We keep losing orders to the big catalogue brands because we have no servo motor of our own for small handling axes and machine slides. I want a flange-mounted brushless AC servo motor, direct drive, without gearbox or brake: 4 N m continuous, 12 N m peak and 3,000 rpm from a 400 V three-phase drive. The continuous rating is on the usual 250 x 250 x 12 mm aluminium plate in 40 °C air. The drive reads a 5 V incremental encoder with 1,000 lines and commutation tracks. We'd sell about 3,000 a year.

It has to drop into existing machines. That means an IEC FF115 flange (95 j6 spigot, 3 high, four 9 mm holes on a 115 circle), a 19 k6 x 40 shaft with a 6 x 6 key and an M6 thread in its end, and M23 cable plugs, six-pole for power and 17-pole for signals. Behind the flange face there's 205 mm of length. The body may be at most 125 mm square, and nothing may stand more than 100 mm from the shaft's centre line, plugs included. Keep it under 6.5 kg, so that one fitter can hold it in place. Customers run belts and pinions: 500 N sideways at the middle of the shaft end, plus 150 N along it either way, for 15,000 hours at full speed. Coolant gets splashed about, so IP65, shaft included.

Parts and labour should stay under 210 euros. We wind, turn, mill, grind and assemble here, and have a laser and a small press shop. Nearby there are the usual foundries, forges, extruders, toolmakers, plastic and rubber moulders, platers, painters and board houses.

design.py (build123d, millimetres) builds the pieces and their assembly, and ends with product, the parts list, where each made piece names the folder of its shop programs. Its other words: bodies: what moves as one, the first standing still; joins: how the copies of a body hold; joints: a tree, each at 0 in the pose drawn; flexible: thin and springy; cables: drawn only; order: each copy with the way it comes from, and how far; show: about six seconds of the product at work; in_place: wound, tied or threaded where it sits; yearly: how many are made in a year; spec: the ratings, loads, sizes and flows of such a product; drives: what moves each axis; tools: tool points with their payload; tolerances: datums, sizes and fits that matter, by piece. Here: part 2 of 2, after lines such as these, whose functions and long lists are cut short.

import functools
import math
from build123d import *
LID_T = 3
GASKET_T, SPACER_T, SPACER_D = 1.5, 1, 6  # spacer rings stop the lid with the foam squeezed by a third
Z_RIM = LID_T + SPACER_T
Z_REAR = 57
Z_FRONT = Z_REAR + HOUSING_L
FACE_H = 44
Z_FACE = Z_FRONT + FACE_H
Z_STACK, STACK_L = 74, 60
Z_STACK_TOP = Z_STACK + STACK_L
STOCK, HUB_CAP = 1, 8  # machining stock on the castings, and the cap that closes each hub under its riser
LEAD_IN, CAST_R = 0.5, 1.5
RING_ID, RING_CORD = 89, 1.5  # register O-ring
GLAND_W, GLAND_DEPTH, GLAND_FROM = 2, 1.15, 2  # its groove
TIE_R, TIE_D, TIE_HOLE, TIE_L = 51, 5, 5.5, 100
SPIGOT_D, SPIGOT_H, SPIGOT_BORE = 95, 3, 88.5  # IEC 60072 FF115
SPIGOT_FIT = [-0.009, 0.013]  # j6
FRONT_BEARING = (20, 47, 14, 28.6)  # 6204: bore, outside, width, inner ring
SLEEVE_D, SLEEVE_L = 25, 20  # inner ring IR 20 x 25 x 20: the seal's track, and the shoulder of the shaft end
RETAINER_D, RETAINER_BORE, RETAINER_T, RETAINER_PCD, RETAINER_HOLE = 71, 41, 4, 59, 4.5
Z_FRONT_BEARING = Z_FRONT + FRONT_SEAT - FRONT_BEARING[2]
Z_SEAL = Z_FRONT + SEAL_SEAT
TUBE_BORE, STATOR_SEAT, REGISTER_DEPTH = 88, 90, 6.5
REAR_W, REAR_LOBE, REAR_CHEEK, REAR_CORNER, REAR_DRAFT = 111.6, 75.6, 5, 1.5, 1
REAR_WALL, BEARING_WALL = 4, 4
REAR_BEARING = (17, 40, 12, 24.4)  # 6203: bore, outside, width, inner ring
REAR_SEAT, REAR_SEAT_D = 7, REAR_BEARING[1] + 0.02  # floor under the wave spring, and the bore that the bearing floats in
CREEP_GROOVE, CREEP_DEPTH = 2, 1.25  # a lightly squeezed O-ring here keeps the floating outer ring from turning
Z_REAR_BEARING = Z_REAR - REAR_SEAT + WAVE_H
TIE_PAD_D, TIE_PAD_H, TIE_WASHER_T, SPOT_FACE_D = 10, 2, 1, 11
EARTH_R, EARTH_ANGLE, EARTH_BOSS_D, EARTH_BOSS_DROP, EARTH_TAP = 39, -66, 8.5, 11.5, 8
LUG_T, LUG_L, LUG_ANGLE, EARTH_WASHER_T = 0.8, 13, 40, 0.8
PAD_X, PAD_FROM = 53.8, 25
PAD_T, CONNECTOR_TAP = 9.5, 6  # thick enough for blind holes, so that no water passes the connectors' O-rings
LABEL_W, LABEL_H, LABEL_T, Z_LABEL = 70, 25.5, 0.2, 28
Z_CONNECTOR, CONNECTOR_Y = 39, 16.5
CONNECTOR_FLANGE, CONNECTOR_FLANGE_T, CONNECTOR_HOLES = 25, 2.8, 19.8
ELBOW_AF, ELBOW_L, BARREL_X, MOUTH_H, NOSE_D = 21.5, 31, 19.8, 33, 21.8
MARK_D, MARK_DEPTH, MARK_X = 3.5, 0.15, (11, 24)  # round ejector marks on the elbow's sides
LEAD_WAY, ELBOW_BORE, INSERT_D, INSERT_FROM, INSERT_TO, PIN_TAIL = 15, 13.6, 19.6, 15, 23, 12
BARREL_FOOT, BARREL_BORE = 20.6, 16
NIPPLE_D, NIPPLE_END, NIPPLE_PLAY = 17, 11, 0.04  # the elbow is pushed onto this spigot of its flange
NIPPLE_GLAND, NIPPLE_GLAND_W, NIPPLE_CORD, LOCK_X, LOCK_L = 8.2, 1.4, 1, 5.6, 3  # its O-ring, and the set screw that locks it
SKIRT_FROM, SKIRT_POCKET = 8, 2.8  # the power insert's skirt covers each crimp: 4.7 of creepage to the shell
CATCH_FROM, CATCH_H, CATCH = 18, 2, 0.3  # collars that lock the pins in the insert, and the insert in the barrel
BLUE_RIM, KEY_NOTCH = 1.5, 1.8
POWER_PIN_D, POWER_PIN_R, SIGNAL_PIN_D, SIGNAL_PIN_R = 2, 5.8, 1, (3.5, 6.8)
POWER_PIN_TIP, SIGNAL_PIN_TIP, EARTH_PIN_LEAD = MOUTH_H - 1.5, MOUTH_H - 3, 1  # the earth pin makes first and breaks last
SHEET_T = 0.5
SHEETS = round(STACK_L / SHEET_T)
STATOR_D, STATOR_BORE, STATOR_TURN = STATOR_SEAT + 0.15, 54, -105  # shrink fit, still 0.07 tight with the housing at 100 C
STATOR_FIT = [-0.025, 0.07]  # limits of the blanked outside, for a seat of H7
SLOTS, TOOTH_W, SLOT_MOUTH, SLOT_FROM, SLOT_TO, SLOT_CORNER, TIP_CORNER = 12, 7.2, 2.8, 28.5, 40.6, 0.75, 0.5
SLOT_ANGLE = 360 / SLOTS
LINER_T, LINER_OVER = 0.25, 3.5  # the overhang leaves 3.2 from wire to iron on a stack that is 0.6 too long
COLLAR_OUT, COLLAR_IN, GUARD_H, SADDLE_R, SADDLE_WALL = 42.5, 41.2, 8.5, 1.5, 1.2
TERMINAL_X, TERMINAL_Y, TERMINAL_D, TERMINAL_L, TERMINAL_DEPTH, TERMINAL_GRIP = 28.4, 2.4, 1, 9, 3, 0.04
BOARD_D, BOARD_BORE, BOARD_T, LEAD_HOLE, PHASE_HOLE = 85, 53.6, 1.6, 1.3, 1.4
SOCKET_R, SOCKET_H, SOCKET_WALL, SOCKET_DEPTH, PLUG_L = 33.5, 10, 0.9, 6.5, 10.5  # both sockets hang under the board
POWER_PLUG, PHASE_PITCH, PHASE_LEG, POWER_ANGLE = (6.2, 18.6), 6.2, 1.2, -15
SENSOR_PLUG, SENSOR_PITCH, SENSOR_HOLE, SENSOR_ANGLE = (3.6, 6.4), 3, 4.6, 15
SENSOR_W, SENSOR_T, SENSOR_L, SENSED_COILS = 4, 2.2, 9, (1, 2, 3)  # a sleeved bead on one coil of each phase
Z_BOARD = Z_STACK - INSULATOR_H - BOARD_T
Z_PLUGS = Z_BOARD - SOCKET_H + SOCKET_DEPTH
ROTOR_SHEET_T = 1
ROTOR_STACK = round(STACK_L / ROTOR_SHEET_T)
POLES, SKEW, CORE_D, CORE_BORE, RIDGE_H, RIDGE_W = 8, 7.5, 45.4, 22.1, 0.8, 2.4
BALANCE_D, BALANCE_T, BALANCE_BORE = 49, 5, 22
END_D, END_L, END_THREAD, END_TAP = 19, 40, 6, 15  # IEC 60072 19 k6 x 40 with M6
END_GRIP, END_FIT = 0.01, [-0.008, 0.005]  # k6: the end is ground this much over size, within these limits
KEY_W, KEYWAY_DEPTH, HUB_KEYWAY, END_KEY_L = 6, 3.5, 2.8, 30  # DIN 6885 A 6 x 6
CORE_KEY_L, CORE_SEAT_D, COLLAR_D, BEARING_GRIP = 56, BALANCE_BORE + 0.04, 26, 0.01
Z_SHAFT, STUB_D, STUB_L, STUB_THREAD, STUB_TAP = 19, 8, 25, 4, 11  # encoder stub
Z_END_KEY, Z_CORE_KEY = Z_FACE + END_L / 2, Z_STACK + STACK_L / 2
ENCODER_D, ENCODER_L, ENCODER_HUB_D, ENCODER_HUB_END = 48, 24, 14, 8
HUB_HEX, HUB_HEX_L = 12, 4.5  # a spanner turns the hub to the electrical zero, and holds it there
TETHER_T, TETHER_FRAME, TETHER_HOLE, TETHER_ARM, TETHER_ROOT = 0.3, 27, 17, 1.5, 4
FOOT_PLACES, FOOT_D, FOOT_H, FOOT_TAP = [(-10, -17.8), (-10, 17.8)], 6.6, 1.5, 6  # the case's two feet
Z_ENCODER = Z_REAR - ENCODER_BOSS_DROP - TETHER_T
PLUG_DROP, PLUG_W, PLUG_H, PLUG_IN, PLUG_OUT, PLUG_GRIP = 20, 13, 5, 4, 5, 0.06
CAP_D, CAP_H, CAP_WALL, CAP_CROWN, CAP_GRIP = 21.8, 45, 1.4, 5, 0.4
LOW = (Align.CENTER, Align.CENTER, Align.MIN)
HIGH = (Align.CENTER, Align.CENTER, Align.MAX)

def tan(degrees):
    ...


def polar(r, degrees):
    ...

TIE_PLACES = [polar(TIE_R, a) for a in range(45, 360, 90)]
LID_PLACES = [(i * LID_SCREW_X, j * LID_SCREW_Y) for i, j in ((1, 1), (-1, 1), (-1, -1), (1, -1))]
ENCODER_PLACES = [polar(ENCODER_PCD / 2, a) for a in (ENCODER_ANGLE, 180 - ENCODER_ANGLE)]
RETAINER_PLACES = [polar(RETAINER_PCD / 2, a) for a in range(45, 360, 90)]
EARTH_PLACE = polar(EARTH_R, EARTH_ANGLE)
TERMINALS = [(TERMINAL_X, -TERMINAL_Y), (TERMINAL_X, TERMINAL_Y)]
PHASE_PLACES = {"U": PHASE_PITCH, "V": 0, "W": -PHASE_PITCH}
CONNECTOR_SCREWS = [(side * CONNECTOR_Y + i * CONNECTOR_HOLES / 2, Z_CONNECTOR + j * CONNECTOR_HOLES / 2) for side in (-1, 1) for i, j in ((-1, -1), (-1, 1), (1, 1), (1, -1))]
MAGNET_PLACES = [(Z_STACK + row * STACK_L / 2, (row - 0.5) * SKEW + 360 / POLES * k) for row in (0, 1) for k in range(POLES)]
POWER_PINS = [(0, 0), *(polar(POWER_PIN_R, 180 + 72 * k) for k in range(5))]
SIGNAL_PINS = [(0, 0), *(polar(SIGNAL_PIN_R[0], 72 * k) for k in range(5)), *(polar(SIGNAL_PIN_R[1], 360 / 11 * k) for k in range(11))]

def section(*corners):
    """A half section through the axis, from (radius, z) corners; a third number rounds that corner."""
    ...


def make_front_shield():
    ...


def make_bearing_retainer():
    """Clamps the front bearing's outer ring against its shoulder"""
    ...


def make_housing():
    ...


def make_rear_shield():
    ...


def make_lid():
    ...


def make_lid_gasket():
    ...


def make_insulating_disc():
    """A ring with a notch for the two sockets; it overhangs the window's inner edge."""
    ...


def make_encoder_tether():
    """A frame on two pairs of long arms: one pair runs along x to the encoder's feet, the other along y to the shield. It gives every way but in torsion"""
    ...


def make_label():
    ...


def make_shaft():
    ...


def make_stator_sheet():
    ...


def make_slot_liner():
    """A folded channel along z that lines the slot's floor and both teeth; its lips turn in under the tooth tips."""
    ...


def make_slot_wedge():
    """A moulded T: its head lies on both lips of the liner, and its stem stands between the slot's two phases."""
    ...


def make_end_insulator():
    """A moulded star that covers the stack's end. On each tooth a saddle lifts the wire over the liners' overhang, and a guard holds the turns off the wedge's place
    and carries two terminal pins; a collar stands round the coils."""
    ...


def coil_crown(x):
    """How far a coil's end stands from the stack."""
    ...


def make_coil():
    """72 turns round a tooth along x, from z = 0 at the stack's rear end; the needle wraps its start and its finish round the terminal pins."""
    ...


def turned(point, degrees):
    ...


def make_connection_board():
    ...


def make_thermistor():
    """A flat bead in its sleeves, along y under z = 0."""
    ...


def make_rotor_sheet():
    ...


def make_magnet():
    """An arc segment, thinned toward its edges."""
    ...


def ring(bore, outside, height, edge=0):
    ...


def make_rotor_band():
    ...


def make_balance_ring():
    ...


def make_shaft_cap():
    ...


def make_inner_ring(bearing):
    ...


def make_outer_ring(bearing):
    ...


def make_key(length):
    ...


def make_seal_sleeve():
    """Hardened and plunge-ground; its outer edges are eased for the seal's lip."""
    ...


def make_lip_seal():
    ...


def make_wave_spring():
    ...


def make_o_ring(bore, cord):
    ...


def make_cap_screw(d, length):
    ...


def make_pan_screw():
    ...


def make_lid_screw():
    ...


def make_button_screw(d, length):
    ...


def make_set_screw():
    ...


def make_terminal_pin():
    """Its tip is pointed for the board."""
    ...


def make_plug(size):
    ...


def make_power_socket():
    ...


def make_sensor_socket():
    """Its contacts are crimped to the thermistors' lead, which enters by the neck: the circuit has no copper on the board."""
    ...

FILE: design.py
def make_grommet():
    """A rubber sleeve that lines a connector's lead hole; its flange lies under z = 0."""
    r = LEAD_WAY / 2
    with BuildPart() as p:
        revolve(section((r - 0.7, -1.2), (r + 1.2, -1.2), (r + 1.2, 0), (r + 0.25, 0), (r + 0.25, 8), (r - 0.2, 9), (r - 0.7, 9)), Axis.Z)
    return p.part


def make_earth_lug():
    with BuildPart() as p:
        with BuildSketch():
            Circle(4)
            Rectangle(LUG_L - 4, 3.6, align=(Align.MIN, Align.CENTER))
            Circle(2.15, mode=Mode.SUBTRACT)
        extrude(amount=LUG_T)
        with BuildSketch(Plane.YZ.offset(LUG_L)), Locations((0, 1.8)):
            Circle(1.8)
        extrude(amount=-6)
    return p.part


def make_encoder_case():
    """Hangs below z = 0; the tether is screwed to its two feet."""
    with BuildPart() as p:
        with Locations((0, 0, -FOOT_H)):
            Cylinder(ENCODER_D / 2, ENCODER_L, align=HIGH)
        with Locations(*FOOT_PLACES):
            Cylinder(FOOT_D / 2, FOOT_H, align=HIGH)
            Cylinder(3 / 2, FOOT_TAP, align=HIGH, mode=Mode.SUBTRACT)
        chamfer(p.edges().group_by(Axis.Z)[0], 1)
        Cylinder(ENCODER_HUB_D / 2 + 0.1, 2 * ENCODER_L, align=HIGH, mode=Mode.SUBTRACT)
        # keyed socket
        with Locations((0, ENCODER_D / 2, -PLUG_DROP)):
            Box(PLUG_W, 2 * PLUG_IN, PLUG_H, mode=Mode.SUBTRACT)
            with Locations((0, 0, PLUG_H / 2)):
                Box(2, 2 * PLUG_IN, 2, mode=Mode.SUBTRACT)
    return p.part


def make_encoder_hub():
    """Stands on z = 0 at the shaft's end, which its floor bears on; its hexagon stands out of the case."""
    with BuildPart() as p:
        with BuildSketch(Plane.XY.offset(-ENCODER_HUB_END)):
            RegularPolygon(HUB_HEX / 2, 6, major_radius=False)
        extrude(amount=HUB_HEX_L)
        with Locations((0, 0, HUB_HEX_L - ENCODER_HUB_END)):
            Cylinder(ENCODER_HUB_D / 2, ENCODER_HUB_END - HUB_HEX_L + STUB_L - 1, align=LOW)
        Cylinder(STUB_D / 2, STUB_L, align=LOW, mode=Mode.SUBTRACT)
        Cylinder(2.25, ENCODER_HUB_END, align=HIGH, mode=Mode.SUBTRACT)
    return p.part


def make_encoder_plug():
    with BuildPart() as p:
        Box(PLUG_W + PLUG_GRIP, PLUG_IN + PLUG_OUT, PLUG_H, align=(Align.CENTER, Align.MIN, Align.CENTER))
        with Locations((0, 0, PLUG_H / 2)):
            Box(2, PLUG_IN + PLUG_OUT, 2, align=(Align.CENTER, Align.MIN, Align.CENTER))
    return p.part


def make_connector_flange():
    """Lies on x = 0. The elbow goes onto its spigot after the four screws, and a lug under the elbow's flat clocks it."""
    with BuildPart() as p:
        with BuildSketch(Plane.YZ):
            RectangleRounded(CONNECTOR_FLANGE, CONNECTOR_FLANGE, 1.2)
            with GridLocations(CONNECTOR_HOLES, CONNECTOR_HOLES, 2, 2):
                Circle(1.6, mode=Mode.SUBTRACT)
        extrude(amount=CONNECTOR_FLANGE_T)
        # spigot, lug, the leads' way, both O-ring grooves and the set screw's dimple
        with BuildSketch(Plane.YZ):
            Circle(NIPPLE_D / 2)
        extrude(amount=NIPPLE_END)
        chamfer(p.edges().group_by(Axis.X)[-1], LEAD_IN)
        with Locations((CONNECTOR_FLANGE_T, 0, -CONNECTOR_FLANGE / 2)):
            Box(1, 8, (CONNECTOR_FLANGE - ELBOW_AF - NIPPLE_PLAY) / 2, align=(Align.MIN, Align.CENTER, Align.MIN))
        for x, inner, outer, length in ((0, 0, ELBOW_BORE / 2, NIPPLE_END), (0, 8.25, 10.25, GLAND_DEPTH), (NIPPLE_GLAND, NIPPLE_D / 2 - 0.8 * NIPPLE_CORD, NIPPLE_D, NIPPLE_GLAND_W)):
            with BuildSketch(Plane.YZ.offset(x)):
                Circle(outer)
                if inner:
                    Circle(inner, mode=Mode.SUBTRACT)
            extrude(amount=length, mode=Mode.SUBTRACT)
        with Locations((LOCK_X, 0, LOCK_L - ELBOW_AF / 2)):
            Cylinder(1.52, LOCK_L, align=HIGH, mode=Mode.SUBTRACT)
    return p.part


def catch(d):
    with BuildPart() as p, Locations((0, 0, CATCH_FROM)):
        Cylinder(d / 2 + CATCH, CATCH_H, align=LOW)
    return p.part


def make_barrel(height, notched=False):
    """The receptacle's shell, one tight casting about the barrel's axis: an eight-sided elbow, then collar, seal groove, M23 x 1 thread and nose."""
    nose, foot, room = NOSE_D / 2, BARREL_FOOT / 2, INSERT_D / 2
    start = Plane.YZ.offset(CONNECTOR_FLANGE_T - BARREL_X)
    with BuildPart() as p:
        with BuildSketch(start):
            RegularPolygon(ELBOW_AF / 2, 8, major_radius=False, rotation=22.5)
        extrude(amount=ELBOW_L - CONNECTOR_FLANGE_T)
        chamfer(p.edges().group_by(Axis.X)[-1], 0.5)
        with Locations(*(Location((x - BARREL_X, side * ELBOW_AF / 2, 0), (90, 0, 0)) for x in MARK_X for side in (-1, 1))):
            Cylinder(MARK_D / 2, 2 * MARK_DEPTH, mode=Mode.SUBTRACT)
        revolve(section((0, 0), (foot, 0), (foot, 11), (12, 15), (12, 18.5), (11.6, 19), (10.7, 19), (10.7, 21), (11.5, 21.6),
                        (11.5, 27), (nose, 27.6), (nose, height - 0.3), (nose - 0.3, height), (0, height)), Axis.Z)
        if notched:
            with Locations((0, nose, height)):
                Box(KEY_NOTCH, NOSE_D / 2, KEY_NOTCH, mode=Mode.SUBTRACT)
        # the insert's seat, the leads' way, the socket for the flange's spigot and the set screw's thread
        revolve(section((0, 0), (BARREL_BORE / 2, 0), (BARREL_BORE / 2, INSERT_FROM), (room, INSERT_FROM), (room, height), (0, height)), Axis.Z, mode=Mode.SUBTRACT)
        add(catch(INSERT_D), mode=Mode.SUBTRACT)
        for d, end in ((ELBOW_BORE, ELBOW_L - 2.2), (NIPPLE_D + NIPPLE_PLAY, NIPPLE_END + 0.2)):
            with BuildSketch(start):
                Circle(d / 2)
            extrude(amount=end - CONNECTOR_FLANGE_T, mode=Mode.SUBTRACT)
        with Locations((LOCK_X - BARREL_X, 0, 0)):
            Cylinder(3 / 2, ELBOW_AF, align=HIGH, mode=Mode.SUBTRACT)
    return p.part


def make_power_insert():
    skirt = BARREL_BORE / 2 - 0.05
    with BuildPart() as p:
        revolve(section((0, SKIRT_FROM), (skirt, SKIRT_FROM), (skirt, INSERT_FROM), (INSERT_D / 2, INSERT_FROM), (INSERT_D / 2, MOUTH_H - BLUE_RIM), (NOSE_D / 2, MOUTH_H - BLUE_RIM),
                        (NOSE_D / 2, MOUTH_H - 0.4), (NOSE_D / 2 - 0.4, MOUTH_H), (INSERT_D / 2 - 0.8, MOUTH_H), (INSERT_D / 2 - 0.8, INSERT_TO), (0, INSERT_TO)), Axis.Z)
        # keys that clock the plug, and a collar round each pin
        with Locations((0, 0, INSERT_TO)):
            with PolarLocations(INSERT_D / 2 - 0.9, 3, 144, 216):
                Box(1.4, 1.8, MOUTH_H - INSERT_TO - 0.5, align=LOW)
            with Locations(*POWER_PINS):
                Cylinder(2, 1.5, align=LOW)
        add(catch(INSERT_D))
        with Locations(*POWER_PINS):
            Cylinder(POWER_PIN_D / 2, MOUTH_H, align=LOW, mode=Mode.SUBTRACT)
            Cylinder(SKIRT_POCKET / 2, PIN_TAIL, align=LOW, mode=Mode.SUBTRACT)
            add(catch(POWER_PIN_D), mode=Mode.SUBTRACT)
    return p.part


def make_signal_insert():
    with BuildPart() as p:
        with Locations((0, 0, INSERT_FROM)):
            Cylinder(INSERT_D / 2, MOUTH_H - INSERT_FROM - 0.3, align=LOW)
        with Locations((0, 0, INSERT_TO)):
            Cylinder(INSERT_D / 2 - 0.5, MOUTH_H, align=LOW, mode=Mode.SUBTRACT)
            with Locations((0, INSERT_D / 2 - 0.7)):
                Box(1.8, 1.2, MOUTH_H - INSERT_TO, align=LOW)
            with Locations(*SIGNAL_PINS):
                Cylinder(1.1, 0.8, align=LOW)
        add(catch(INSERT_D))
        with Locations(*SIGNAL_PINS):
            Cylinder(SIGNAL_PIN_D / 2, MOUTH_H, align=LOW, mode=Mode.SUBTRACT)
            add(catch(SIGNAL_PIN_D), mode=Mode.SUBTRACT)
    return p.part


def make_pin(d, tip):
    with BuildPart() as p:
        with Locations((0, 0, PIN_TAIL)):
            Cylinder(d / 2, tip - PIN_TAIL, align=LOW)
        fillet(p.edges().group_by(Axis.Z)[-1], 0.4 * d)
        add(catch(d))
    return p.part


def at(z, turn=0):
    return Location((0, 0, z), (0, 0, turn))


def hung(x, y, z, turn=0):
    """Upside down: a screw goes in from below."""
    return Location((x, y, z), (180, 0, -turn))


if __name__ == "__main__":
    stator = at(Z_STACK, STATOR_TURN)
    teeth = [stator * at(0, SLOT_ANGLE * k) for k in range(SLOTS)]
    slots = [tooth * at(0, SLOT_ANGLE / 2) for tooth in teeth]
    power, signal = (Location((PAD_X, y, Z_CONNECTOR)) for y in (-CONNECTOR_Y, CONNECTOR_Y))
    barrel, outward = Location((BARREL_X, 0, 0)), Location((0, 0, 0), (0, 90, 0))
    z_tie, z_earth = Z_REAR - BEARING_WALL - TIE_PAD_H, Z_REAR - EARTH_BOSS_DROP
    power_socket, sensor_socket = (at(0, STATOR_TURN + angle) * Location((SOCKET_R, 0, 0)) for angle in (POWER_ANGLE, SENSOR_ANGLE))
    on_crown = Location((SOCKET_R, 0, -coil_crown(SOCKET_R)), (0, SLOT_ANGLE / 2, 0))
    gland = GLAND_FROM + GLAND_W / 2
    stator_sheet, rotor_sheet, liner, wedge, coil, magnet = make_stator_sheet(), make_rotor_sheet(), make_slot_liner(), make_slot_wedge(), make_coil(), make_magnet()
    insulator, balance_ring, register_ring, connector_ring = make_end_insulator(), make_balance_ring(), make_o_ring(RING_ID, RING_CORD), make_o_ring(17, RING_CORD)
    tie_screw, tie_washer, lid_screw, small_screw = make_cap_screw(TIE_D, TIE_L), ring(TIE_D, 9, TIE_WASHER_T), make_lid_screw(), make_pan_screw()
    encoder_screw, flange, power_pin, signal_pin = make_cap_screw(3, 6), make_connector_flange(), make_pin(POWER_PIN_D, POWER_PIN_TIP), make_pin(SIGNAL_PIN_D, SIGNAL_PIN_TIP)
    spacer, grommet, terminal, thermistor = ring(3, SPACER_D, SPACER_T), make_grommet(), make_terminal_pin(), make_thermistor()
    retainer_screw, tether_screw, set_screw, elbow_ring = make_button_screw(4, 12), make_button_screw(3, 5), make_set_screw(), make_o_ring(15, NIPPLE_CORD)
    assembly = Compound(children=[
        at(Z_FRONT) * make_front_shield(),  # Front shield-1
        at(Z_REAR) * make_housing(),  # Housing-1
        at(Z_REAR) * make_rear_shield(),  # Rear shield-1
        at(0) * make_lid(),  # Lid-1
        at(LID_T) * make_lid_gasket(),  # Lid gasket-1
        *[Location((x, y, LID_T)) * spacer for x, y in LID_PLACES],  # Lid spacer
        *[hung(x, y, 0) * lid_screw for x, y in LID_PLACES],  # Lid screw
        Location((0, -REAR_W / 2 + (Z_LABEL - Z_RIM + STOCK) * tan(REAR_DRAFT), Z_LABEL), (90 - REAR_DRAFT, 0, 0)) * make_label(),  # Label-1
        *[at(z) * register_ring for z in (Z_FRONT - gland, Z_REAR + gland)],  # Register O-ring
        *[hung(x, y, z_tie) * tie_washer for x, y in TIE_PLACES],  # Sealing washer
        *[hung(x, y, z_tie - TIE_WASHER_T) * tie_screw for x, y in TIE_PLACES],  # Tie screw
        *[stator * at(SHEET_T * k) * stator_sheet for k in range(SHEETS)],  # Stator sheet
        *[slot * at(-LINER_OVER) * liner for slot in slots],  # Slot liner
        *[slot * Location((SLOT_FROM + LINER_T, 0, STACK_L / 2)) * outward * wedge for slot in slots],  # Slot wedge
        *[stator * end * insulator for end in (hung(0, 0, 0), at(STACK_L))],  # End insulator
        *[tooth * hung(x, y, TERMINAL_DEPTH - GUARD_H) * terminal for tooth in teeth for x, y in TERMINALS],  # Terminal pin
        *[tooth * coil for tooth in teeth],  # Coil
        *[teeth[k] * on_crown * thermistor for k in SENSED_COILS],  # Thermistor
        at(Z_BOARD, STATOR_TURN) * make_connection_board(),  # Connection board-1
        power_socket * at(Z_BOARD) * make_power_socket(),  # Power socket-1
        power_socket * at(Z_PLUGS) * make_plug(POWER_PLUG),  # Power plug-1
        sensor_socket * at(Z_BOARD) * make_sensor_socket(),  # Sensor socket-1
        sensor_socket * at(Z_PLUGS) * make_plug(SENSOR_PLUG),  # Sensor plug-1
        at(Z_SHAFT) * make_shaft(),  # Shaft-1
        Location((BALANCE_BORE / 2 - KEYWAY_DEPTH, 0, Z_CORE_KEY)) * make_key(CORE_KEY_L),  # Core key-1
        Location((END_D / 2 - KEYWAY_DEPTH, 0, Z_END_KEY)) * make_key(END_KEY_L),  # Drive key-1
        *[(at(Z_STACK + ROTOR_SHEET_T * k) if k >= ROTOR_STACK / 2 else hung(0, 0, Z_STACK + ROTOR_SHEET_T * (k + 1))) * rotor_sheet for k in range(ROTOR_STACK)],  # Rotor sheet
        *[at(z, angle) * magnet for z, angle in MAGNET_PLACES],  # Magnet
        at(Z_STACK) * make_rotor_band(),  # Rotor band-1
        *[at(z) * balance_ring for z in (Z_STACK - BALANCE_T, Z_STACK_TOP)],  # Balance ring
        at(Z_FRONT_BEARING) * make_inner_ring(FRONT_BEARING),  # Front bearing inner-1
        at(Z_FRONT_BEARING) * make_outer_ring(FRONT_BEARING),  # Front bearing outer-1
        at(Z_REAR_BEARING) * make_inner_ring(REAR_BEARING),  # Rear bearing inner-1
        at(Z_REAR_BEARING) * make_outer_ring(REAR_BEARING),  # Rear bearing outer-1
        at(Z_FRONT_BEARING - RETAINER_T) * make_bearing_retainer(),  # Bearing retainer-1
        *[hung(x, y, Z_FRONT_BEARING - RETAINER_T) * retainer_screw for x, y in RETAINER_PLACES],  # Retainer screw
        at(Z_FACE - SLEEVE_L) * make_seal_sleeve(),  # Seal sleeve-1
        at(Z_SEAL) * make_lip_seal(),  # Lip seal-1
        at(Z_REAR - REAR_SEAT) * make_wave_spring(),  # Wave spring-1
        at(Z_REAR + CREEP_GROOVE + GLAND_W / 2) * make_o_ring(REAR_BEARING[1] - 0.5, RING_CORD),  # Bearing O-ring-1
        at(Z_FACE) * make_shaft_cap(),  # Shaft cap-1
        at(Z_ENCODER) * make_encoder_case(),  # Encoder case-1
        at(Z_SHAFT) * make_encoder_hub(),  # Encoder hub-1
        Location((0, ENCODER_D / 2 - PLUG_IN, Z_ENCODER - PLUG_DROP)) * make_encoder_plug(),  # Encoder plug-1
        at(Z_ENCODER) * make_encoder_tether(),  # Encoder tether-1
        *[Location((x, y, Z_ENCODER + TETHER_T)) * tether_screw for x, y in FOOT_PLACES],  # Tether screw
        *[hung(x, y, Z_ENCODER) * encoder_screw for x, y in ENCODER_PLACES],  # Encoder screw
        hung(0, 0, Z_SHAFT - ENCODER_HUB_END) * make_cap_screw(STUB_THREAD, 16),  # Hub screw-1
        at(Z_REAR) * make_insulating_disc(),  # Insulating disc-1
        *[place * Location((0.3 - PAD_T, 0, 0)) * outward * grommet for place in (power, signal)],  # Lead grommet
        hung(*EARTH_PLACE, z_earth, LUG_ANGLE) * make_earth_lug(),  # Earth lug-1
        hung(*EARTH_PLACE, z_earth - LUG_T) * ring(4.3, 8, EARTH_WASHER_T),  # Toothed washer-1
        hung(*EARTH_PLACE, z_earth - LUG_T - EARTH_WASHER_T) * make_cap_screw(4, 8),  # Earth screw-1
        *[place * flange for place in (power, signal)],  # Connector flange
        *[place * Location((NIPPLE_GLAND + NIPPLE_GLAND_W / 2, 0, 0)) * outward * elbow_ring for place in (power, signal)],  # Elbow O-ring
        *[place * hung(LOCK_X, 0, -ELBOW_AF / 2) * set_screw for place in (power, signal)],  # Elbow screw
        power * barrel * make_barrel(MOUTH_H - BLUE_RIM),  # Power barrel-1
        power * barrel * make_power_insert(),  # Power insert-1
        *[power * barrel * Location(place) * power_pin for place in POWER_PINS[1:]],  # Power pin
        power * barrel * make_pin(POWER_PIN_D, POWER_PIN_TIP + EARTH_PIN_LEAD),  # Earth pin-1
        signal * barrel * make_barrel(MOUTH_H, notched=True),  # Signal barrel-1
        signal * barrel * make_signal_insert(),  # Signal insert-1
        *[signal * barrel * Location(place) * signal_pin for place in SIGNAL_PINS],  # Signal pin
        *[place * Location((GLAND_DEPTH / 2, 0, 0)) * outward * connector_ring for place in (power, signal)],  # Connector O-ring
        *[Location((PAD_X + CONNECTOR_FLANGE_T, y, z)) * outward * small_screw for y, z in CONNECTOR_SCREWS],  # Connector screw
    ])


def copies(name, count):
    return [f"{name}-{k + 1}" for k in range(count)]


def thread(d, pitch, start, end):
    return {"male": False, "d": d, "pitch": pitch, "from": list(start), "to": list(end)}


def put(names, way, travel):
    return {"put": [names] if isinstance(names, str) else names, "from": way, "travel": travel}


def lead(d, finish, *points):
    return {"d": d, "finish": finish, "through": [["frame", list(place), list(way)] for place, way in points]}


UP, DOWN, OUT = [0, 0, 1], [0, 0, -1], [1, 0, 0]
LEAD_X, Z_SENSOR = PAD_X - PAD_T - 2, Z_STACK - coil_crown(SOCKET_R) - SENSOR_T / 2
STATOR_SHEETS, ROTOR_SHEETS, MAGNETS = copies("Stator sheet", SHEETS), copies("Rotor sheet", ROTOR_STACK), copies("Magnet", 2 * POLES)
COILS, LINERS, WEDGES = copies("Coil", SLOTS), copies("Slot liner", SLOTS), copies("Slot wedge", SLOTS)
TERMINAL_PINS, THERMISTORS = copies("Terminal pin", 2 * SLOTS), copies("Thermistor", len(SENSED_COILS))
POWER_UNIT = ["Power barrel-1", "Power insert-1", "Earth pin-1", *copies("Power pin", len(POWER_PINS) - 1)]
SIGNAL_UNIT = ["Signal barrel-1", "Signal insert-1", *copies("Signal pin", len(SIGNAL_PINS))]
POWER = "angled M23 power receptacle, 6 pins, 630 V 28 A, IP67"
SIGNAL = "angled M23 signal receptacle, 17 pins, 125 V 7 A, IP67"
LOCK_THREAD = thread(3, 0.5, (LOCK_X - BARREL_X, 0, -ELBOW_AF / 2), (LOCK_X - BARREL_X, 0, -NIPPLE_D / 2))
ENCODER = "hollow-shaft incremental encoder 48 mm, 1000 lines with commutation tracks, 5 V 0.5 W, rated to 120 C"


def pin_tail(y, pin):
    return PAD_X + BARREL_X + pin[0], y + pin[1], Z_CONNECTOR + PIN_TAIL


def plug_lead(d, finish, angle, y, sag, pin, lane):
    """From a plug under the board, down in a slack bow round the encoder and along a lane (y, z) of the elbow to a power pin."""
    x0, y0 = turned((SOCKET_R, y), STATOR_TURN + angle)
    along, low = (-CONNECTOR_Y + lane[0], Z_CONNECTOR + lane[1]), Z_PLUGS - PLUG_L - sag
    return lead(d, finish, ((x0, y0, Z_PLUGS - PLUG_L), DOWN), ((x0 + 0.6 * sag, -SOCKET_R - 1, low), OUT), ((30, along[0] - 7, (low + along[1]) / 2), (0.7, 0.5, 0.5)),
                ((LEAD_X, *along), OUT), ((PAD_X + 6, *along), OUT), *into_skirt(pin))


def into_skirt(pin):
    x, y, z = pin_tail(-CONNECTOR_Y, POWER_PINS[pin])
    return ((x, y, Z_CONNECTOR + SKIRT_FROM), UP), ((x, y, z), UP)


def sensor_link(first, second):
    """The sleeved twin lead from one bead to the next, over the coils' ends."""
    ends = [(turned((SOCKET_R, side * SENSOR_L / 2), STATOR_TURN + SLOT_ANGLE * k), polar(1, STATOR_TURN + SLOT_ANGLE * k + 90)) for k, side in ((first, 1), (second, -1))]
    return lead(1.4, "blue rubber", *(((*place, Z_SENSOR), (*way, 0)) for place, way in ends))


SENSOR_WAY = polar(1, STATOR_TURN + SLOT_ANGLE * SENSED_COILS[0] + 90)
SENSOR_START = (*turned((SOCKET_R, -SENSOR_L / 2), STATOR_TURN + SLOT_ANGLE * SENSED_COILS[0]), Z_SENSOR)
LUG_WAY = (*polar(1, LUG_ANGLE), 0)
LUG_END = (EARTH_PLACE[0] + LUG_L * LUG_WAY[0], EARTH_PLACE[1] + LUG_L * LUG_WAY[1], Z_REAR - EARTH_BOSS_DROP - 1.8)

product = {
    "name": "Brushless AC servo motor, frame 112",
    "yearly": 3000,

    "pieces": {
        # both castings are heat-treated to T6 before they are machined; that step is left out
        "Front shield": {"folder": "front_shield", "material": "aluminium A356", "finish": "black paint"},  # the machined flange face, spigot and hub stay bright
        "Housing": {"folder": "housing", "material": "aluminium 6063-T6", "finish": "aluminium"},
        "Rear shield": {"folder": "rear_shield", "material": "aluminium A356", "finish": "black paint"},
        "Lid": {"folder": "lid", "material": "aluminium 5052-H32", "finish": "black paint"},
        "Lid gasket": {"folder": "lid_gasket", "material": "foam", "finish": "black rubber"},  # closed-cell EPDM
        "Label": {"folder": "label", "material": "PET", "finish": "white plastic"},
        "Shaft": {"folder": "shaft", "material": "steel C45", "finish": "steel"},
        "Stator sheet": {"folder": "stator_sheet", "material": "electrical steel M400-50A", "finish": "steel"},  # bought coated with bonding varnish, which insulates the sheets from each other
        "Rotor sheet": {"folder": "rotor_sheet", "material": "steel DC01", "finish": "steel"},
        "Balance ring": {"folder": "balance_ring", "material": "aluminium 6061-T6", "finish": "aluminium"},
        "End insulator": {"folder": "end_insulator", "material": "PPS-GF40", "finish": "#e6dcc0 plastic"},
        "Slot liner": {"bought": "aramid and polyester laminate 0.25 mm, class F, cut and folded", "material": "fabric", "finish": "white plastic", "grams": 0.9, "flexible": True},
        "Slot wedge": {"folder": "slot_wedge", "material": "PPS-GF40", "finish": "#d8c890 plastic"},
        "Bearing retainer": {"folder": "bearing_retainer", "material": "structural steel S355", "finish": "zinc steel"},
        "Encoder tether": {"folder": "encoder_tether", "material": "stainless spring steel 301", "finish": "steel", "flexible": True},
        "Insulating disc": {"folder": "insulating_disc", "material": "PET", "finish": "white plastic"},
        "Connection board": {"folder": "connection_board", "material": "FR4", "finish": "green plastic"},
        "Shaft cap": {"folder": "shaft_cap", "material": "TPE", "finish": "#d9c800 plastic"},
        "Coil": {"bought": "enamelled copper winding wire 0.63 mm, class H, 72 turns", "material": "copper", "finish": "copper", "grams": 33},
        "Magnet": {"bought": "NdFeB arc magnet N42SH, R26.2 x R22.7 x 30", "material": "steel", "finish": "nickel", "grams": 11},
        "Rotor band": {"bought": "aramid roving tape in epoxy, 0.3 mm", "material": "fabric", "finish": "#c9a93a plastic", "grams": 4},
        "Thermistor": {"bought": "bead of a triple PTC thermistor 150 C, DIN 44082, with reinforced insulation (double sleeves on beads and leads, 4 kV)", "finish": "blue plastic", "grams": 0.3},
        "Terminal pin": {"bought": "barbed solder terminal pin 1 x 9, tinned", "material": "phosphor bronze", "finish": "tin"},
        "Power socket": {"bought": "keyed board header, 3 ways at 6.2, 600 V 15 A", "material": "PPS-GF40", "finish": "white plastic", "grams": 2},
        "Power plug": {"bought": "keyed crimp plug, 3 ways at 6.2, 600 V 15 A", "material": "PPS-GF40", "finish": "white plastic", "grams": 2},
        "Sensor socket": {"bought": "keyed crimp socket, 2 ways at 3, 600 V", "material": "PPS-GF40", "finish": "black plastic", "grams": 0.6},
        "Sensor plug": {"bought": "keyed crimp plug, 2 ways at 3, 600 V", "material": "PPS-GF40", "finish": "black plastic", "grams": 0.4},
        # both bearings have C3 clearance, and are shielded and greased for life with a polyurea grease for 150 C
        "Front bearing inner": {"bought": "BEARING 6204"},
        "Front bearing outer": {"bought": "BEARING 6204"},
        "Rear bearing inner": {"bought": "BEARING 6203"},
        "Rear bearing outer": {"bought": "BEARING 6203"},
        "Seal sleeve": {"bought": "hardened inner ring IR 20 x 25 x 20, plunge-ground as a seal track", "material": "bearing steel 100Cr6", "finish": "steel"},
        "Wave spring": {"bought": "crest-to-crest wave spring 33 x 39.5, strip 0.5, 3 turns of 4 waves, free height 6.5, 100 N at 4.5", "material": "spring steel", "finish": "blackened steel", "flexible": True},
        "Lip seal": {"bought": "shaft lip seal DIN 3760 AS 25 x 47 x 7 FKM", "material": "rubber FKM", "finish": "#6e5038 rubber", "grams": 14},
        "Core key": {"bought": "parallel key DIN 6885 A 6 x 6 x 56", "material": "steel C45", "finish": "steel"},
        "Drive key": {"bought": "parallel key DIN 6885 A 6 x 6 x 30", "material": "steel C45", "finish": "steel"},
        "Register O-ring": {"bought": "ORING 89x1.5", "material": "rubber FKM"},
        "Connector O-ring": {"bought": "ORING 17x1.5", "material": "rubber FKM"},
        "Elbow O-ring": {"bought": "ORING 15x1", "material": "rubber FKM"},
        "Bearing O-ring": {"bought": "ORING 39.5x1.5", "material": "rubber FKM"},
        # every screw is set with thread locker, but for the earth screw with its toothed washer
        "Tie screw": {"bought": "ISO4762 M5x100", "finish": "blackened steel"},
        "Sealing washer": {"bought": "bonded sealing washer M5, 9 x 1, FKM lip", "material": "mild steel S235", "finish": "zinc steel"},
        "Lid screw": {"bought": "ISO10642 M3x10", "finish": "blackened steel"},
        "Lid spacer": {"bought": "shim ring DIN 988 3 x 6 x 1", "material": "mild steel S235", "finish": "steel"},
        "Connector screw": {"bought": "ISO7045 M3x8", "finish": "blackened steel"},
        "Encoder screw": {"bought": "ISO4762 M3x6"},
        "Tether screw": {"bought": "ISO7380 M3x5"},
        "Retainer screw": {"bought": "ISO7380 M4x12"},  # 1.5 N m each: 7 kN on the outer ring
        "Elbow screw": {"bought": "ISO4026 M3x3"},
        "Hub screw": {"bought": "ISO4762 M4x16"},
        "Earth screw": {"bought": "ISO4762 M4x8"},
        "Toothed washer": {"bought": "toothed lock washer DIN 6798 A4.3", "material": "spring steel", "finish": "zinc steel"},
        "Earth lug": {"bought": "earth ring terminal M4, 1 mm2", "material": "copper", "finish": "tin"},
        "Lead grommet": {"bought": "silicone sleeve grommet for a 15 mm hole", "material": "silicone", "finish": "black rubber"},
        "Encoder case": {"bought": ENCODER, "material": "aluminium 6061-T6", "finish": "dark grey plastic", "grams": 110,
                         "threads": [thread(3, 0.5, (x, y, 0), (x, y, -FOOT_TAP)) for x, y in FOOT_PLACES]},
        "Encoder hub": {"bought": ENCODER, "material": "stainless steel 304", "finish": "steel", "grams": 25},
        "Encoder plug": {"bought": "keyed crimp plug, 15 ways", "material": "PA6", "finish": "white plastic", "grams": 1},
        "Connector flange": {"bought": "flange base for angled M23 receptacles", "material": "zinc", "finish": "nickel", "grams": 11},
        "Power barrel": {"bought": POWER, "material": "zinc", "finish": "nickel", "grams": 59, "threads": [LOCK_THREAD]},
        "Power insert": {"bought": POWER, "material": "PBT-GF30 V0", "finish": "#1560c8 plastic", "grams": 5},
        "Power pin": {"bought": POWER, "material": "brass C360", "finish": "gold"},
        "Earth pin": {"bought": POWER, "material": "brass C360", "finish": "gold"},
        "Signal barrel": {"bought": SIGNAL, "material": "zinc", "finish": "nickel", "grams": 59, "threads": [LOCK_THREAD]},
        "Signal insert": {"bought": SIGNAL, "material": "PBT-GF30 V0", "finish": "#14324a plastic", "grams": 4},
        "Signal pin": {"bought": SIGNAL, "material": "brass C360", "finish": "gold"},
    },
    "bodies": {
        "frame": ["Front shield-1"],
        "rotor": ["Shaft-1", "Core key-1", "Drive key-1", *ROTOR_SHEETS, *MAGNETS, "Rotor band-1", "Balance ring-1", "Balance ring-2", "Front bearing inner-1", "Rear bearing inner-1",
                  "Seal sleeve-1", "Shaft cap-1", "Encoder hub-1", "Hub screw-1"],
    },
    "joins": [
        *([a, b, "glue"] for stack in (STATOR_SHEETS, ROTOR_SHEETS) for a, b in zip(stack, stack[1:])),  # bonding varnish
        *([sheet, "Housing-1", "press"] for sheet in STATOR_SHEETS),  # shrink fit, bonded all round with retaining compound for 180 C, which holds the stack when heat eases the fit
        ["End insulator-1", STATOR_SHEETS[0], "glue"], ["End insulator-2", STATOR_SHEETS[-1], "glue"],  # impregnating varnish, as on the next lines
        *([liner, "End insulator-1", "glue"] for liner in LINERS),
        *([coil, liner, "glue"] for coil, liner in zip(COILS, LINERS)),
        *([wedge, liner, "glue"] for wedge, liner in zip(WEDGES, LINERS)),
        *([bead, COILS[k], "glue"] for bead, k in zip(THERMISTORS, SENSED_COILS)), ["Connection board-1", "End insulator-1", "glue"], ["Sensor socket-1", "Connection board-1", "glue"],
        *([pin, "End insulator-1", "press"] for pin in TERMINAL_PINS),
        *([pin, other, "solder"] for k, pin in enumerate(TERMINAL_PINS) for other in (COILS[k // 2], "Connection board-1")), ["Power socket-1", "Connection board-1", "solder"],
        *([sheet, "Shaft-1", "glue"] for sheet in (ROTOR_SHEETS[0], ROTOR_SHEETS[-1])),  # the stack, the magnets and the band are bonded over their whole length
        ["Balance ring-1", ROTOR_SHEETS[0], "glue"], ["Balance ring-2", ROTOR_SHEETS[-1], "glue"],  # holds the rings when heat eases their fit
        *([magnet, ROTOR_SHEETS[ROTOR_STACK // 4 + k // POLES * ROTOR_STACK // 2], "glue"] for k, magnet in enumerate(MAGNETS)),
        *(["Rotor band-1", magnet, "glue"] for magnet in (MAGNETS[0], MAGNETS[-1])),
        *([name, "Shaft-1", "press"] for name in ("Balance ring-1", "Balance ring-2", "Front bearing inner-1", "Rear bearing inner-1", "Core key-1", "Drive key-1", "Shaft cap-1")),
        ["Seal sleeve-1", "Shaft-1", "press"],  # shrunk on against the bearing's inner ring, with retaining compound
        ["Front bearing outer-1", "Front shield-1", "press"], ["Lip seal-1", "Front shield-1", "press"], *([name, "Rear shield-1", "press"] for name in copies("Lead grommet", 2)),
        ["Bearing O-ring-1", "Rear bearing outer-1", "press"],  # the O-ring only stops creep: the ring floats on the wave spring, held by its balls
        ["Encoder plug-1", "Encoder case-1", "press"], ["Power plug-1", "Power socket-1", "press"], ["Sensor plug-1", "Sensor socket-1", "press"],  # each plug has a latch of its own
        ["Insulating disc-1", "Rear shield-1", "glue"], ["Label-1", "Rear shield-1", "glue"],
    ],
    "joints": [{"name": "shaft", "type": "hinge", "on": "frame", "moves": "rotor", "at": [0, 0, Z_FRONT_BEARING], "axis": UP}],
    # The rating holds on an aluminium flange plate of 250 x 250 x 12 in air of 40 C: 83 W in the copper and 56 W in iron, magnets, seal and bearings bring the winding to 133 C
    # and the encoder to 100 C. In free air the motor gives 3.5 N m without a break.
    "drives": [{"joint": "shaft", "by": ["Coil-1", "Magnet-1"], "rated": 4, "peak": 12, "speed": 18000, "brake": False}],
    "tools": [{"on": "Shaft-1", "at": [0, 0, Z_FACE + END_L], "payload_kg": 15}],
    # Supply, from a drive in its cabinet, which also limits the current, is fused, and does the safe torque off:
    #   400 V three-phase, 2.7 A rated, 8.5 A peak: three power pins -> leads of 0.75 mm2 -> keyed plug -> connection board -> four coils in series a phase -> star point
    #   protective earth: centre power pin -> lead of 0.75 mm2 -> ring lug on the rear shield
    #   thermistor input, 2.5 V, 2 mA: the other two power pins (no brake) -> two 600 V leads -> keyed plug -> three beads in series, one on each phase
    #   5 V, 0.1 A and six differential tracks (A, B, Z, U, V, W), with the screen: 15 signal pins -> encoder cable -> keyed plug
    "cables": [
        plug_lead(1.8, "black rubber", POWER_ANGLE, PHASE_PLACES["U"], 19, 2, (-4.6, -0.5)),
        plug_lead(1.8, "brown rubber", POWER_ANGLE, PHASE_PLACES["V"], 21, 1, (0, -0.5)),
        plug_lead(1.8, "grey rubber", POWER_ANGLE, PHASE_PLACES["W"], 23, 5, (4.6, -0.5)),
        lead(1.8, "#7ab81e rubber", (LUG_END, LUG_WAY), ((LEAD_X, 2.5 - CONNECTOR_Y, Z_CONNECTOR + 1), OUT), ((PAD_X + 12.5, 2.5 - CONNECTOR_Y, Z_CONNECTOR + 1), OUT), *into_skirt(0)),
        plug_lead(1.3, "blue rubber", SENSOR_ANGLE, -SENSOR_PITCH / 2, 14, 3, (-2.3, -4)),
        plug_lead(1.3, "blue rubber", SENSOR_ANGLE, SENSOR_PITCH / 2, 12, 4, (2.3, -4)),
        lead(1.4, "blue rubber", ((*polar(SOCKET_R, STATOR_TURN + SENSOR_ANGLE), Z_BOARD + BOARD_T), (*turned(SENSOR_WAY, -SLOT_ANGLE), 1.2)), (SENSOR_START, (*SENSOR_WAY, 0))),
        *(sensor_link(a, b) for a, b in zip(SENSED_COILS, SENSED_COILS[1:])),
        lead(3.4, "grey rubber", ((0, ENCODER_D / 2 + PLUG_OUT, Z_ENCODER - PLUG_DROP), (0, 1, 0)), ((13, 42, Z_ENCODER - PLUG_DROP + 1), OUT),
             ((LEAD_X + 1, CONNECTOR_Y, Z_CONNECTOR - 0.5), OUT), ((PAD_X + 7, CONNECTOR_Y, Z_CONNECTOR - 0.5), OUT), (pin_tail(CONNECTOR_Y, SIGNAL_PINS[0]), UP)),
    ],
    "order": [
        {"group": "stack", "steps": [{"put": STATOR_SHEETS[:1]}, *(put(sheet, UP, 5) for sheet in STATOR_SHEETS[1:])]},
        {"group": "board", "steps": [{"put": ["Connection board-1"]}, put("Power socket-1", DOWN, 10), put("Sensor socket-1", DOWN, 10)]},
        # A fixture clocks the bare stack by its stacking holes as it drops, wet with retaining compound, into the housing, heated to 180 C, and both registers are then finished true to its bore.
        # The winding is tested and varnished after the board. These steps are left out
        {"group": "wound housing", "steps": [
            {"put": ["Housing-1"]}, put("@stack", UP, 75), put("End insulator-1", DOWN, 25), put("End insulator-2", UP, 15), put(TERMINAL_PINS, DOWN, 15), put(LINERS, UP, 85),
            {"put": COILS, "in_place": "wound"}, put(WEDGES, UP, 85), put(THERMISTORS, DOWN, 12), put("@board", DOWN, 10)]},
        {"group": "rotor", "steps": [
            {"put": ["Shaft-1"]}, put("Balance ring-2", DOWN, 125), put("Core key-1", OUT, 10), *(put(sheet, DOWN, 120) for sheet in ROTOR_SHEETS[::-1]),
            *(put(name, [*polar(1, angle), 0], 5) for name, (z, angle) in zip(MAGNETS, MAGNET_PLACES)), put("Balance ring-1", DOWN, 60), {"put": ["Rotor band-1"], "in_place": "wound"},
            put(["Rear bearing inner-1", "Rear bearing outer-1"], DOWN, 50)]},
        {"group": "shield with bearing", "steps": [
            {"put": ["Front shield-1"]}, put(["Front bearing inner-1", "Front bearing outer-1"], DOWN, 35), put("Bearing retainer-1", DOWN, 20), put(copies("Retainer screw", 4), DOWN, 30)]},
        # The rotor stands on a tube anvil, by the shaft's shoulder at the encoder stub. The front bearing, pushed by its inner ring, and the sleeve go on from above: no balls carry the force.
        # A ring under the shield's joint face takes the push of the lip seal.
        {"group": "front end", "steps": [
            {"put": ["@rotor"]}, put("@shield with bearing", UP, 100), put("Seal sleeve-1", UP, 65), put("Lip seal-1", UP, 65), put("Register O-ring-1", DOWN, 125)]},
        {"group": "encoder", "steps": [{"put": ["Encoder case-1", "Encoder hub-1"]}, put("Encoder tether-1", UP, 5), put(copies("Tether screw", 2), UP, 10)]},
        {"put": ["Rear shield-1"]}, put(copies("Lead grommet", 2), [-1, 0, 0], 11), put("Insulating disc-1", UP, 15),
        put("Wave spring-1", UP, 20), put("Bearing O-ring-1", UP, 15), put("Register O-ring-2", UP, 15),
        put("@wound housing", UP, 20), put("@front end", UP, 135),
        put(copies("Sealing washer", 4), DOWN, 55), put(copies("Tie screw", 4), DOWN, 155),
        put(copies("Connector O-ring", 2), OUT, 10), put(copies("Connector flange", 2), OUT, 15), put(copies("Connector screw", 8), OUT, 20), put(copies("Elbow O-ring", 2), OUT, 10),
        # Each receptacle comes with its leads, plugs and lug crimped on; they pass endwise through the flange, and nothing is twisted.
        put(POWER_UNIT, OUT, 15), put(SIGNAL_UNIT, OUT, 15), put(copies("Elbow screw", 2), DOWN, 10),
        put("Power plug-1", DOWN, 55), put("Sensor plug-1", DOWN, 55), put("Earth lug-1", DOWN, 50), put("Toothed washer-1", DOWN, 50), put("Earth screw-1", DOWN, 55),
        # Phasing: direct current from U to V and W lines the rotor up, and the shaft is clamped there. The hub, free all round on the stub, is turned by its hexagon
        # to the index at the edge of track U, and held while its screw is tightened. The tether's slots trim the rest against the back EMF.
        put("@encoder", DOWN, 50), put(copies("Encoder screw", 2), DOWN, 55), put("Encoder plug-1", [0, 1, 0], 6), put("Hub screw-1", DOWN, 35),
        put("Lid gasket-1", DOWN, 10), put(copies("Lid spacer", 4), DOWN, 10), put("Lid-1", DOWN, 10), put(copies("Lid screw", 4), DOWN, 20),
        put("Drive key-1", OUT, 10), put("Shaft cap-1", UP, 50), put("Label-1", [0, -1, 0], 10),
    ],
    "show": [{"move": {"shaft": 180}, "seconds": 1}, {"move": {"shaft": -90}, "seconds": 1}, {"move": {"shaft": 1080}, "seconds": 3, "steady": True}, {"move": {"shaft": 720}, "seconds": 1}],
    "tolerances": {
        "Stator sheet": {"features": [{"at": [STATOR_D / 2, 0, SHEET_T / 2], "size": STATOR_FIT}]},
        "Housing": {"features": [{"at": [STATOR_SEAT / 2, 0, Z_STACK + STACK_L / 2 - Z_REAR], "size": "H7"}]},
        "Front shield": {"features": [{"at": [0, 0, FACE_H + SPIGOT_H / 2], "d": SPIGOT_D, "size": SPIGOT_FIT}]},
        "Shaft": {"features": [{"at": [-(END_D + END_GRIP) / 2, 0, Z_END_KEY - Z_SHAFT], "size": END_FIT}]},
    },
    "spec": {
        "grams": 5700,
        "size": [REAR_W / 2 + PAD_X + ELBOW_L, REAR_W, Z_FACE + CAP_H],
        "volts": 400, "watts": 1260, "ip": 65,
        "mates": [["Front shield-1", "PCD 115"], ["Shaft-1", "M6"]],
        "loads": [{"joint": "shaft", "newton_metres": 12}],
    },
}
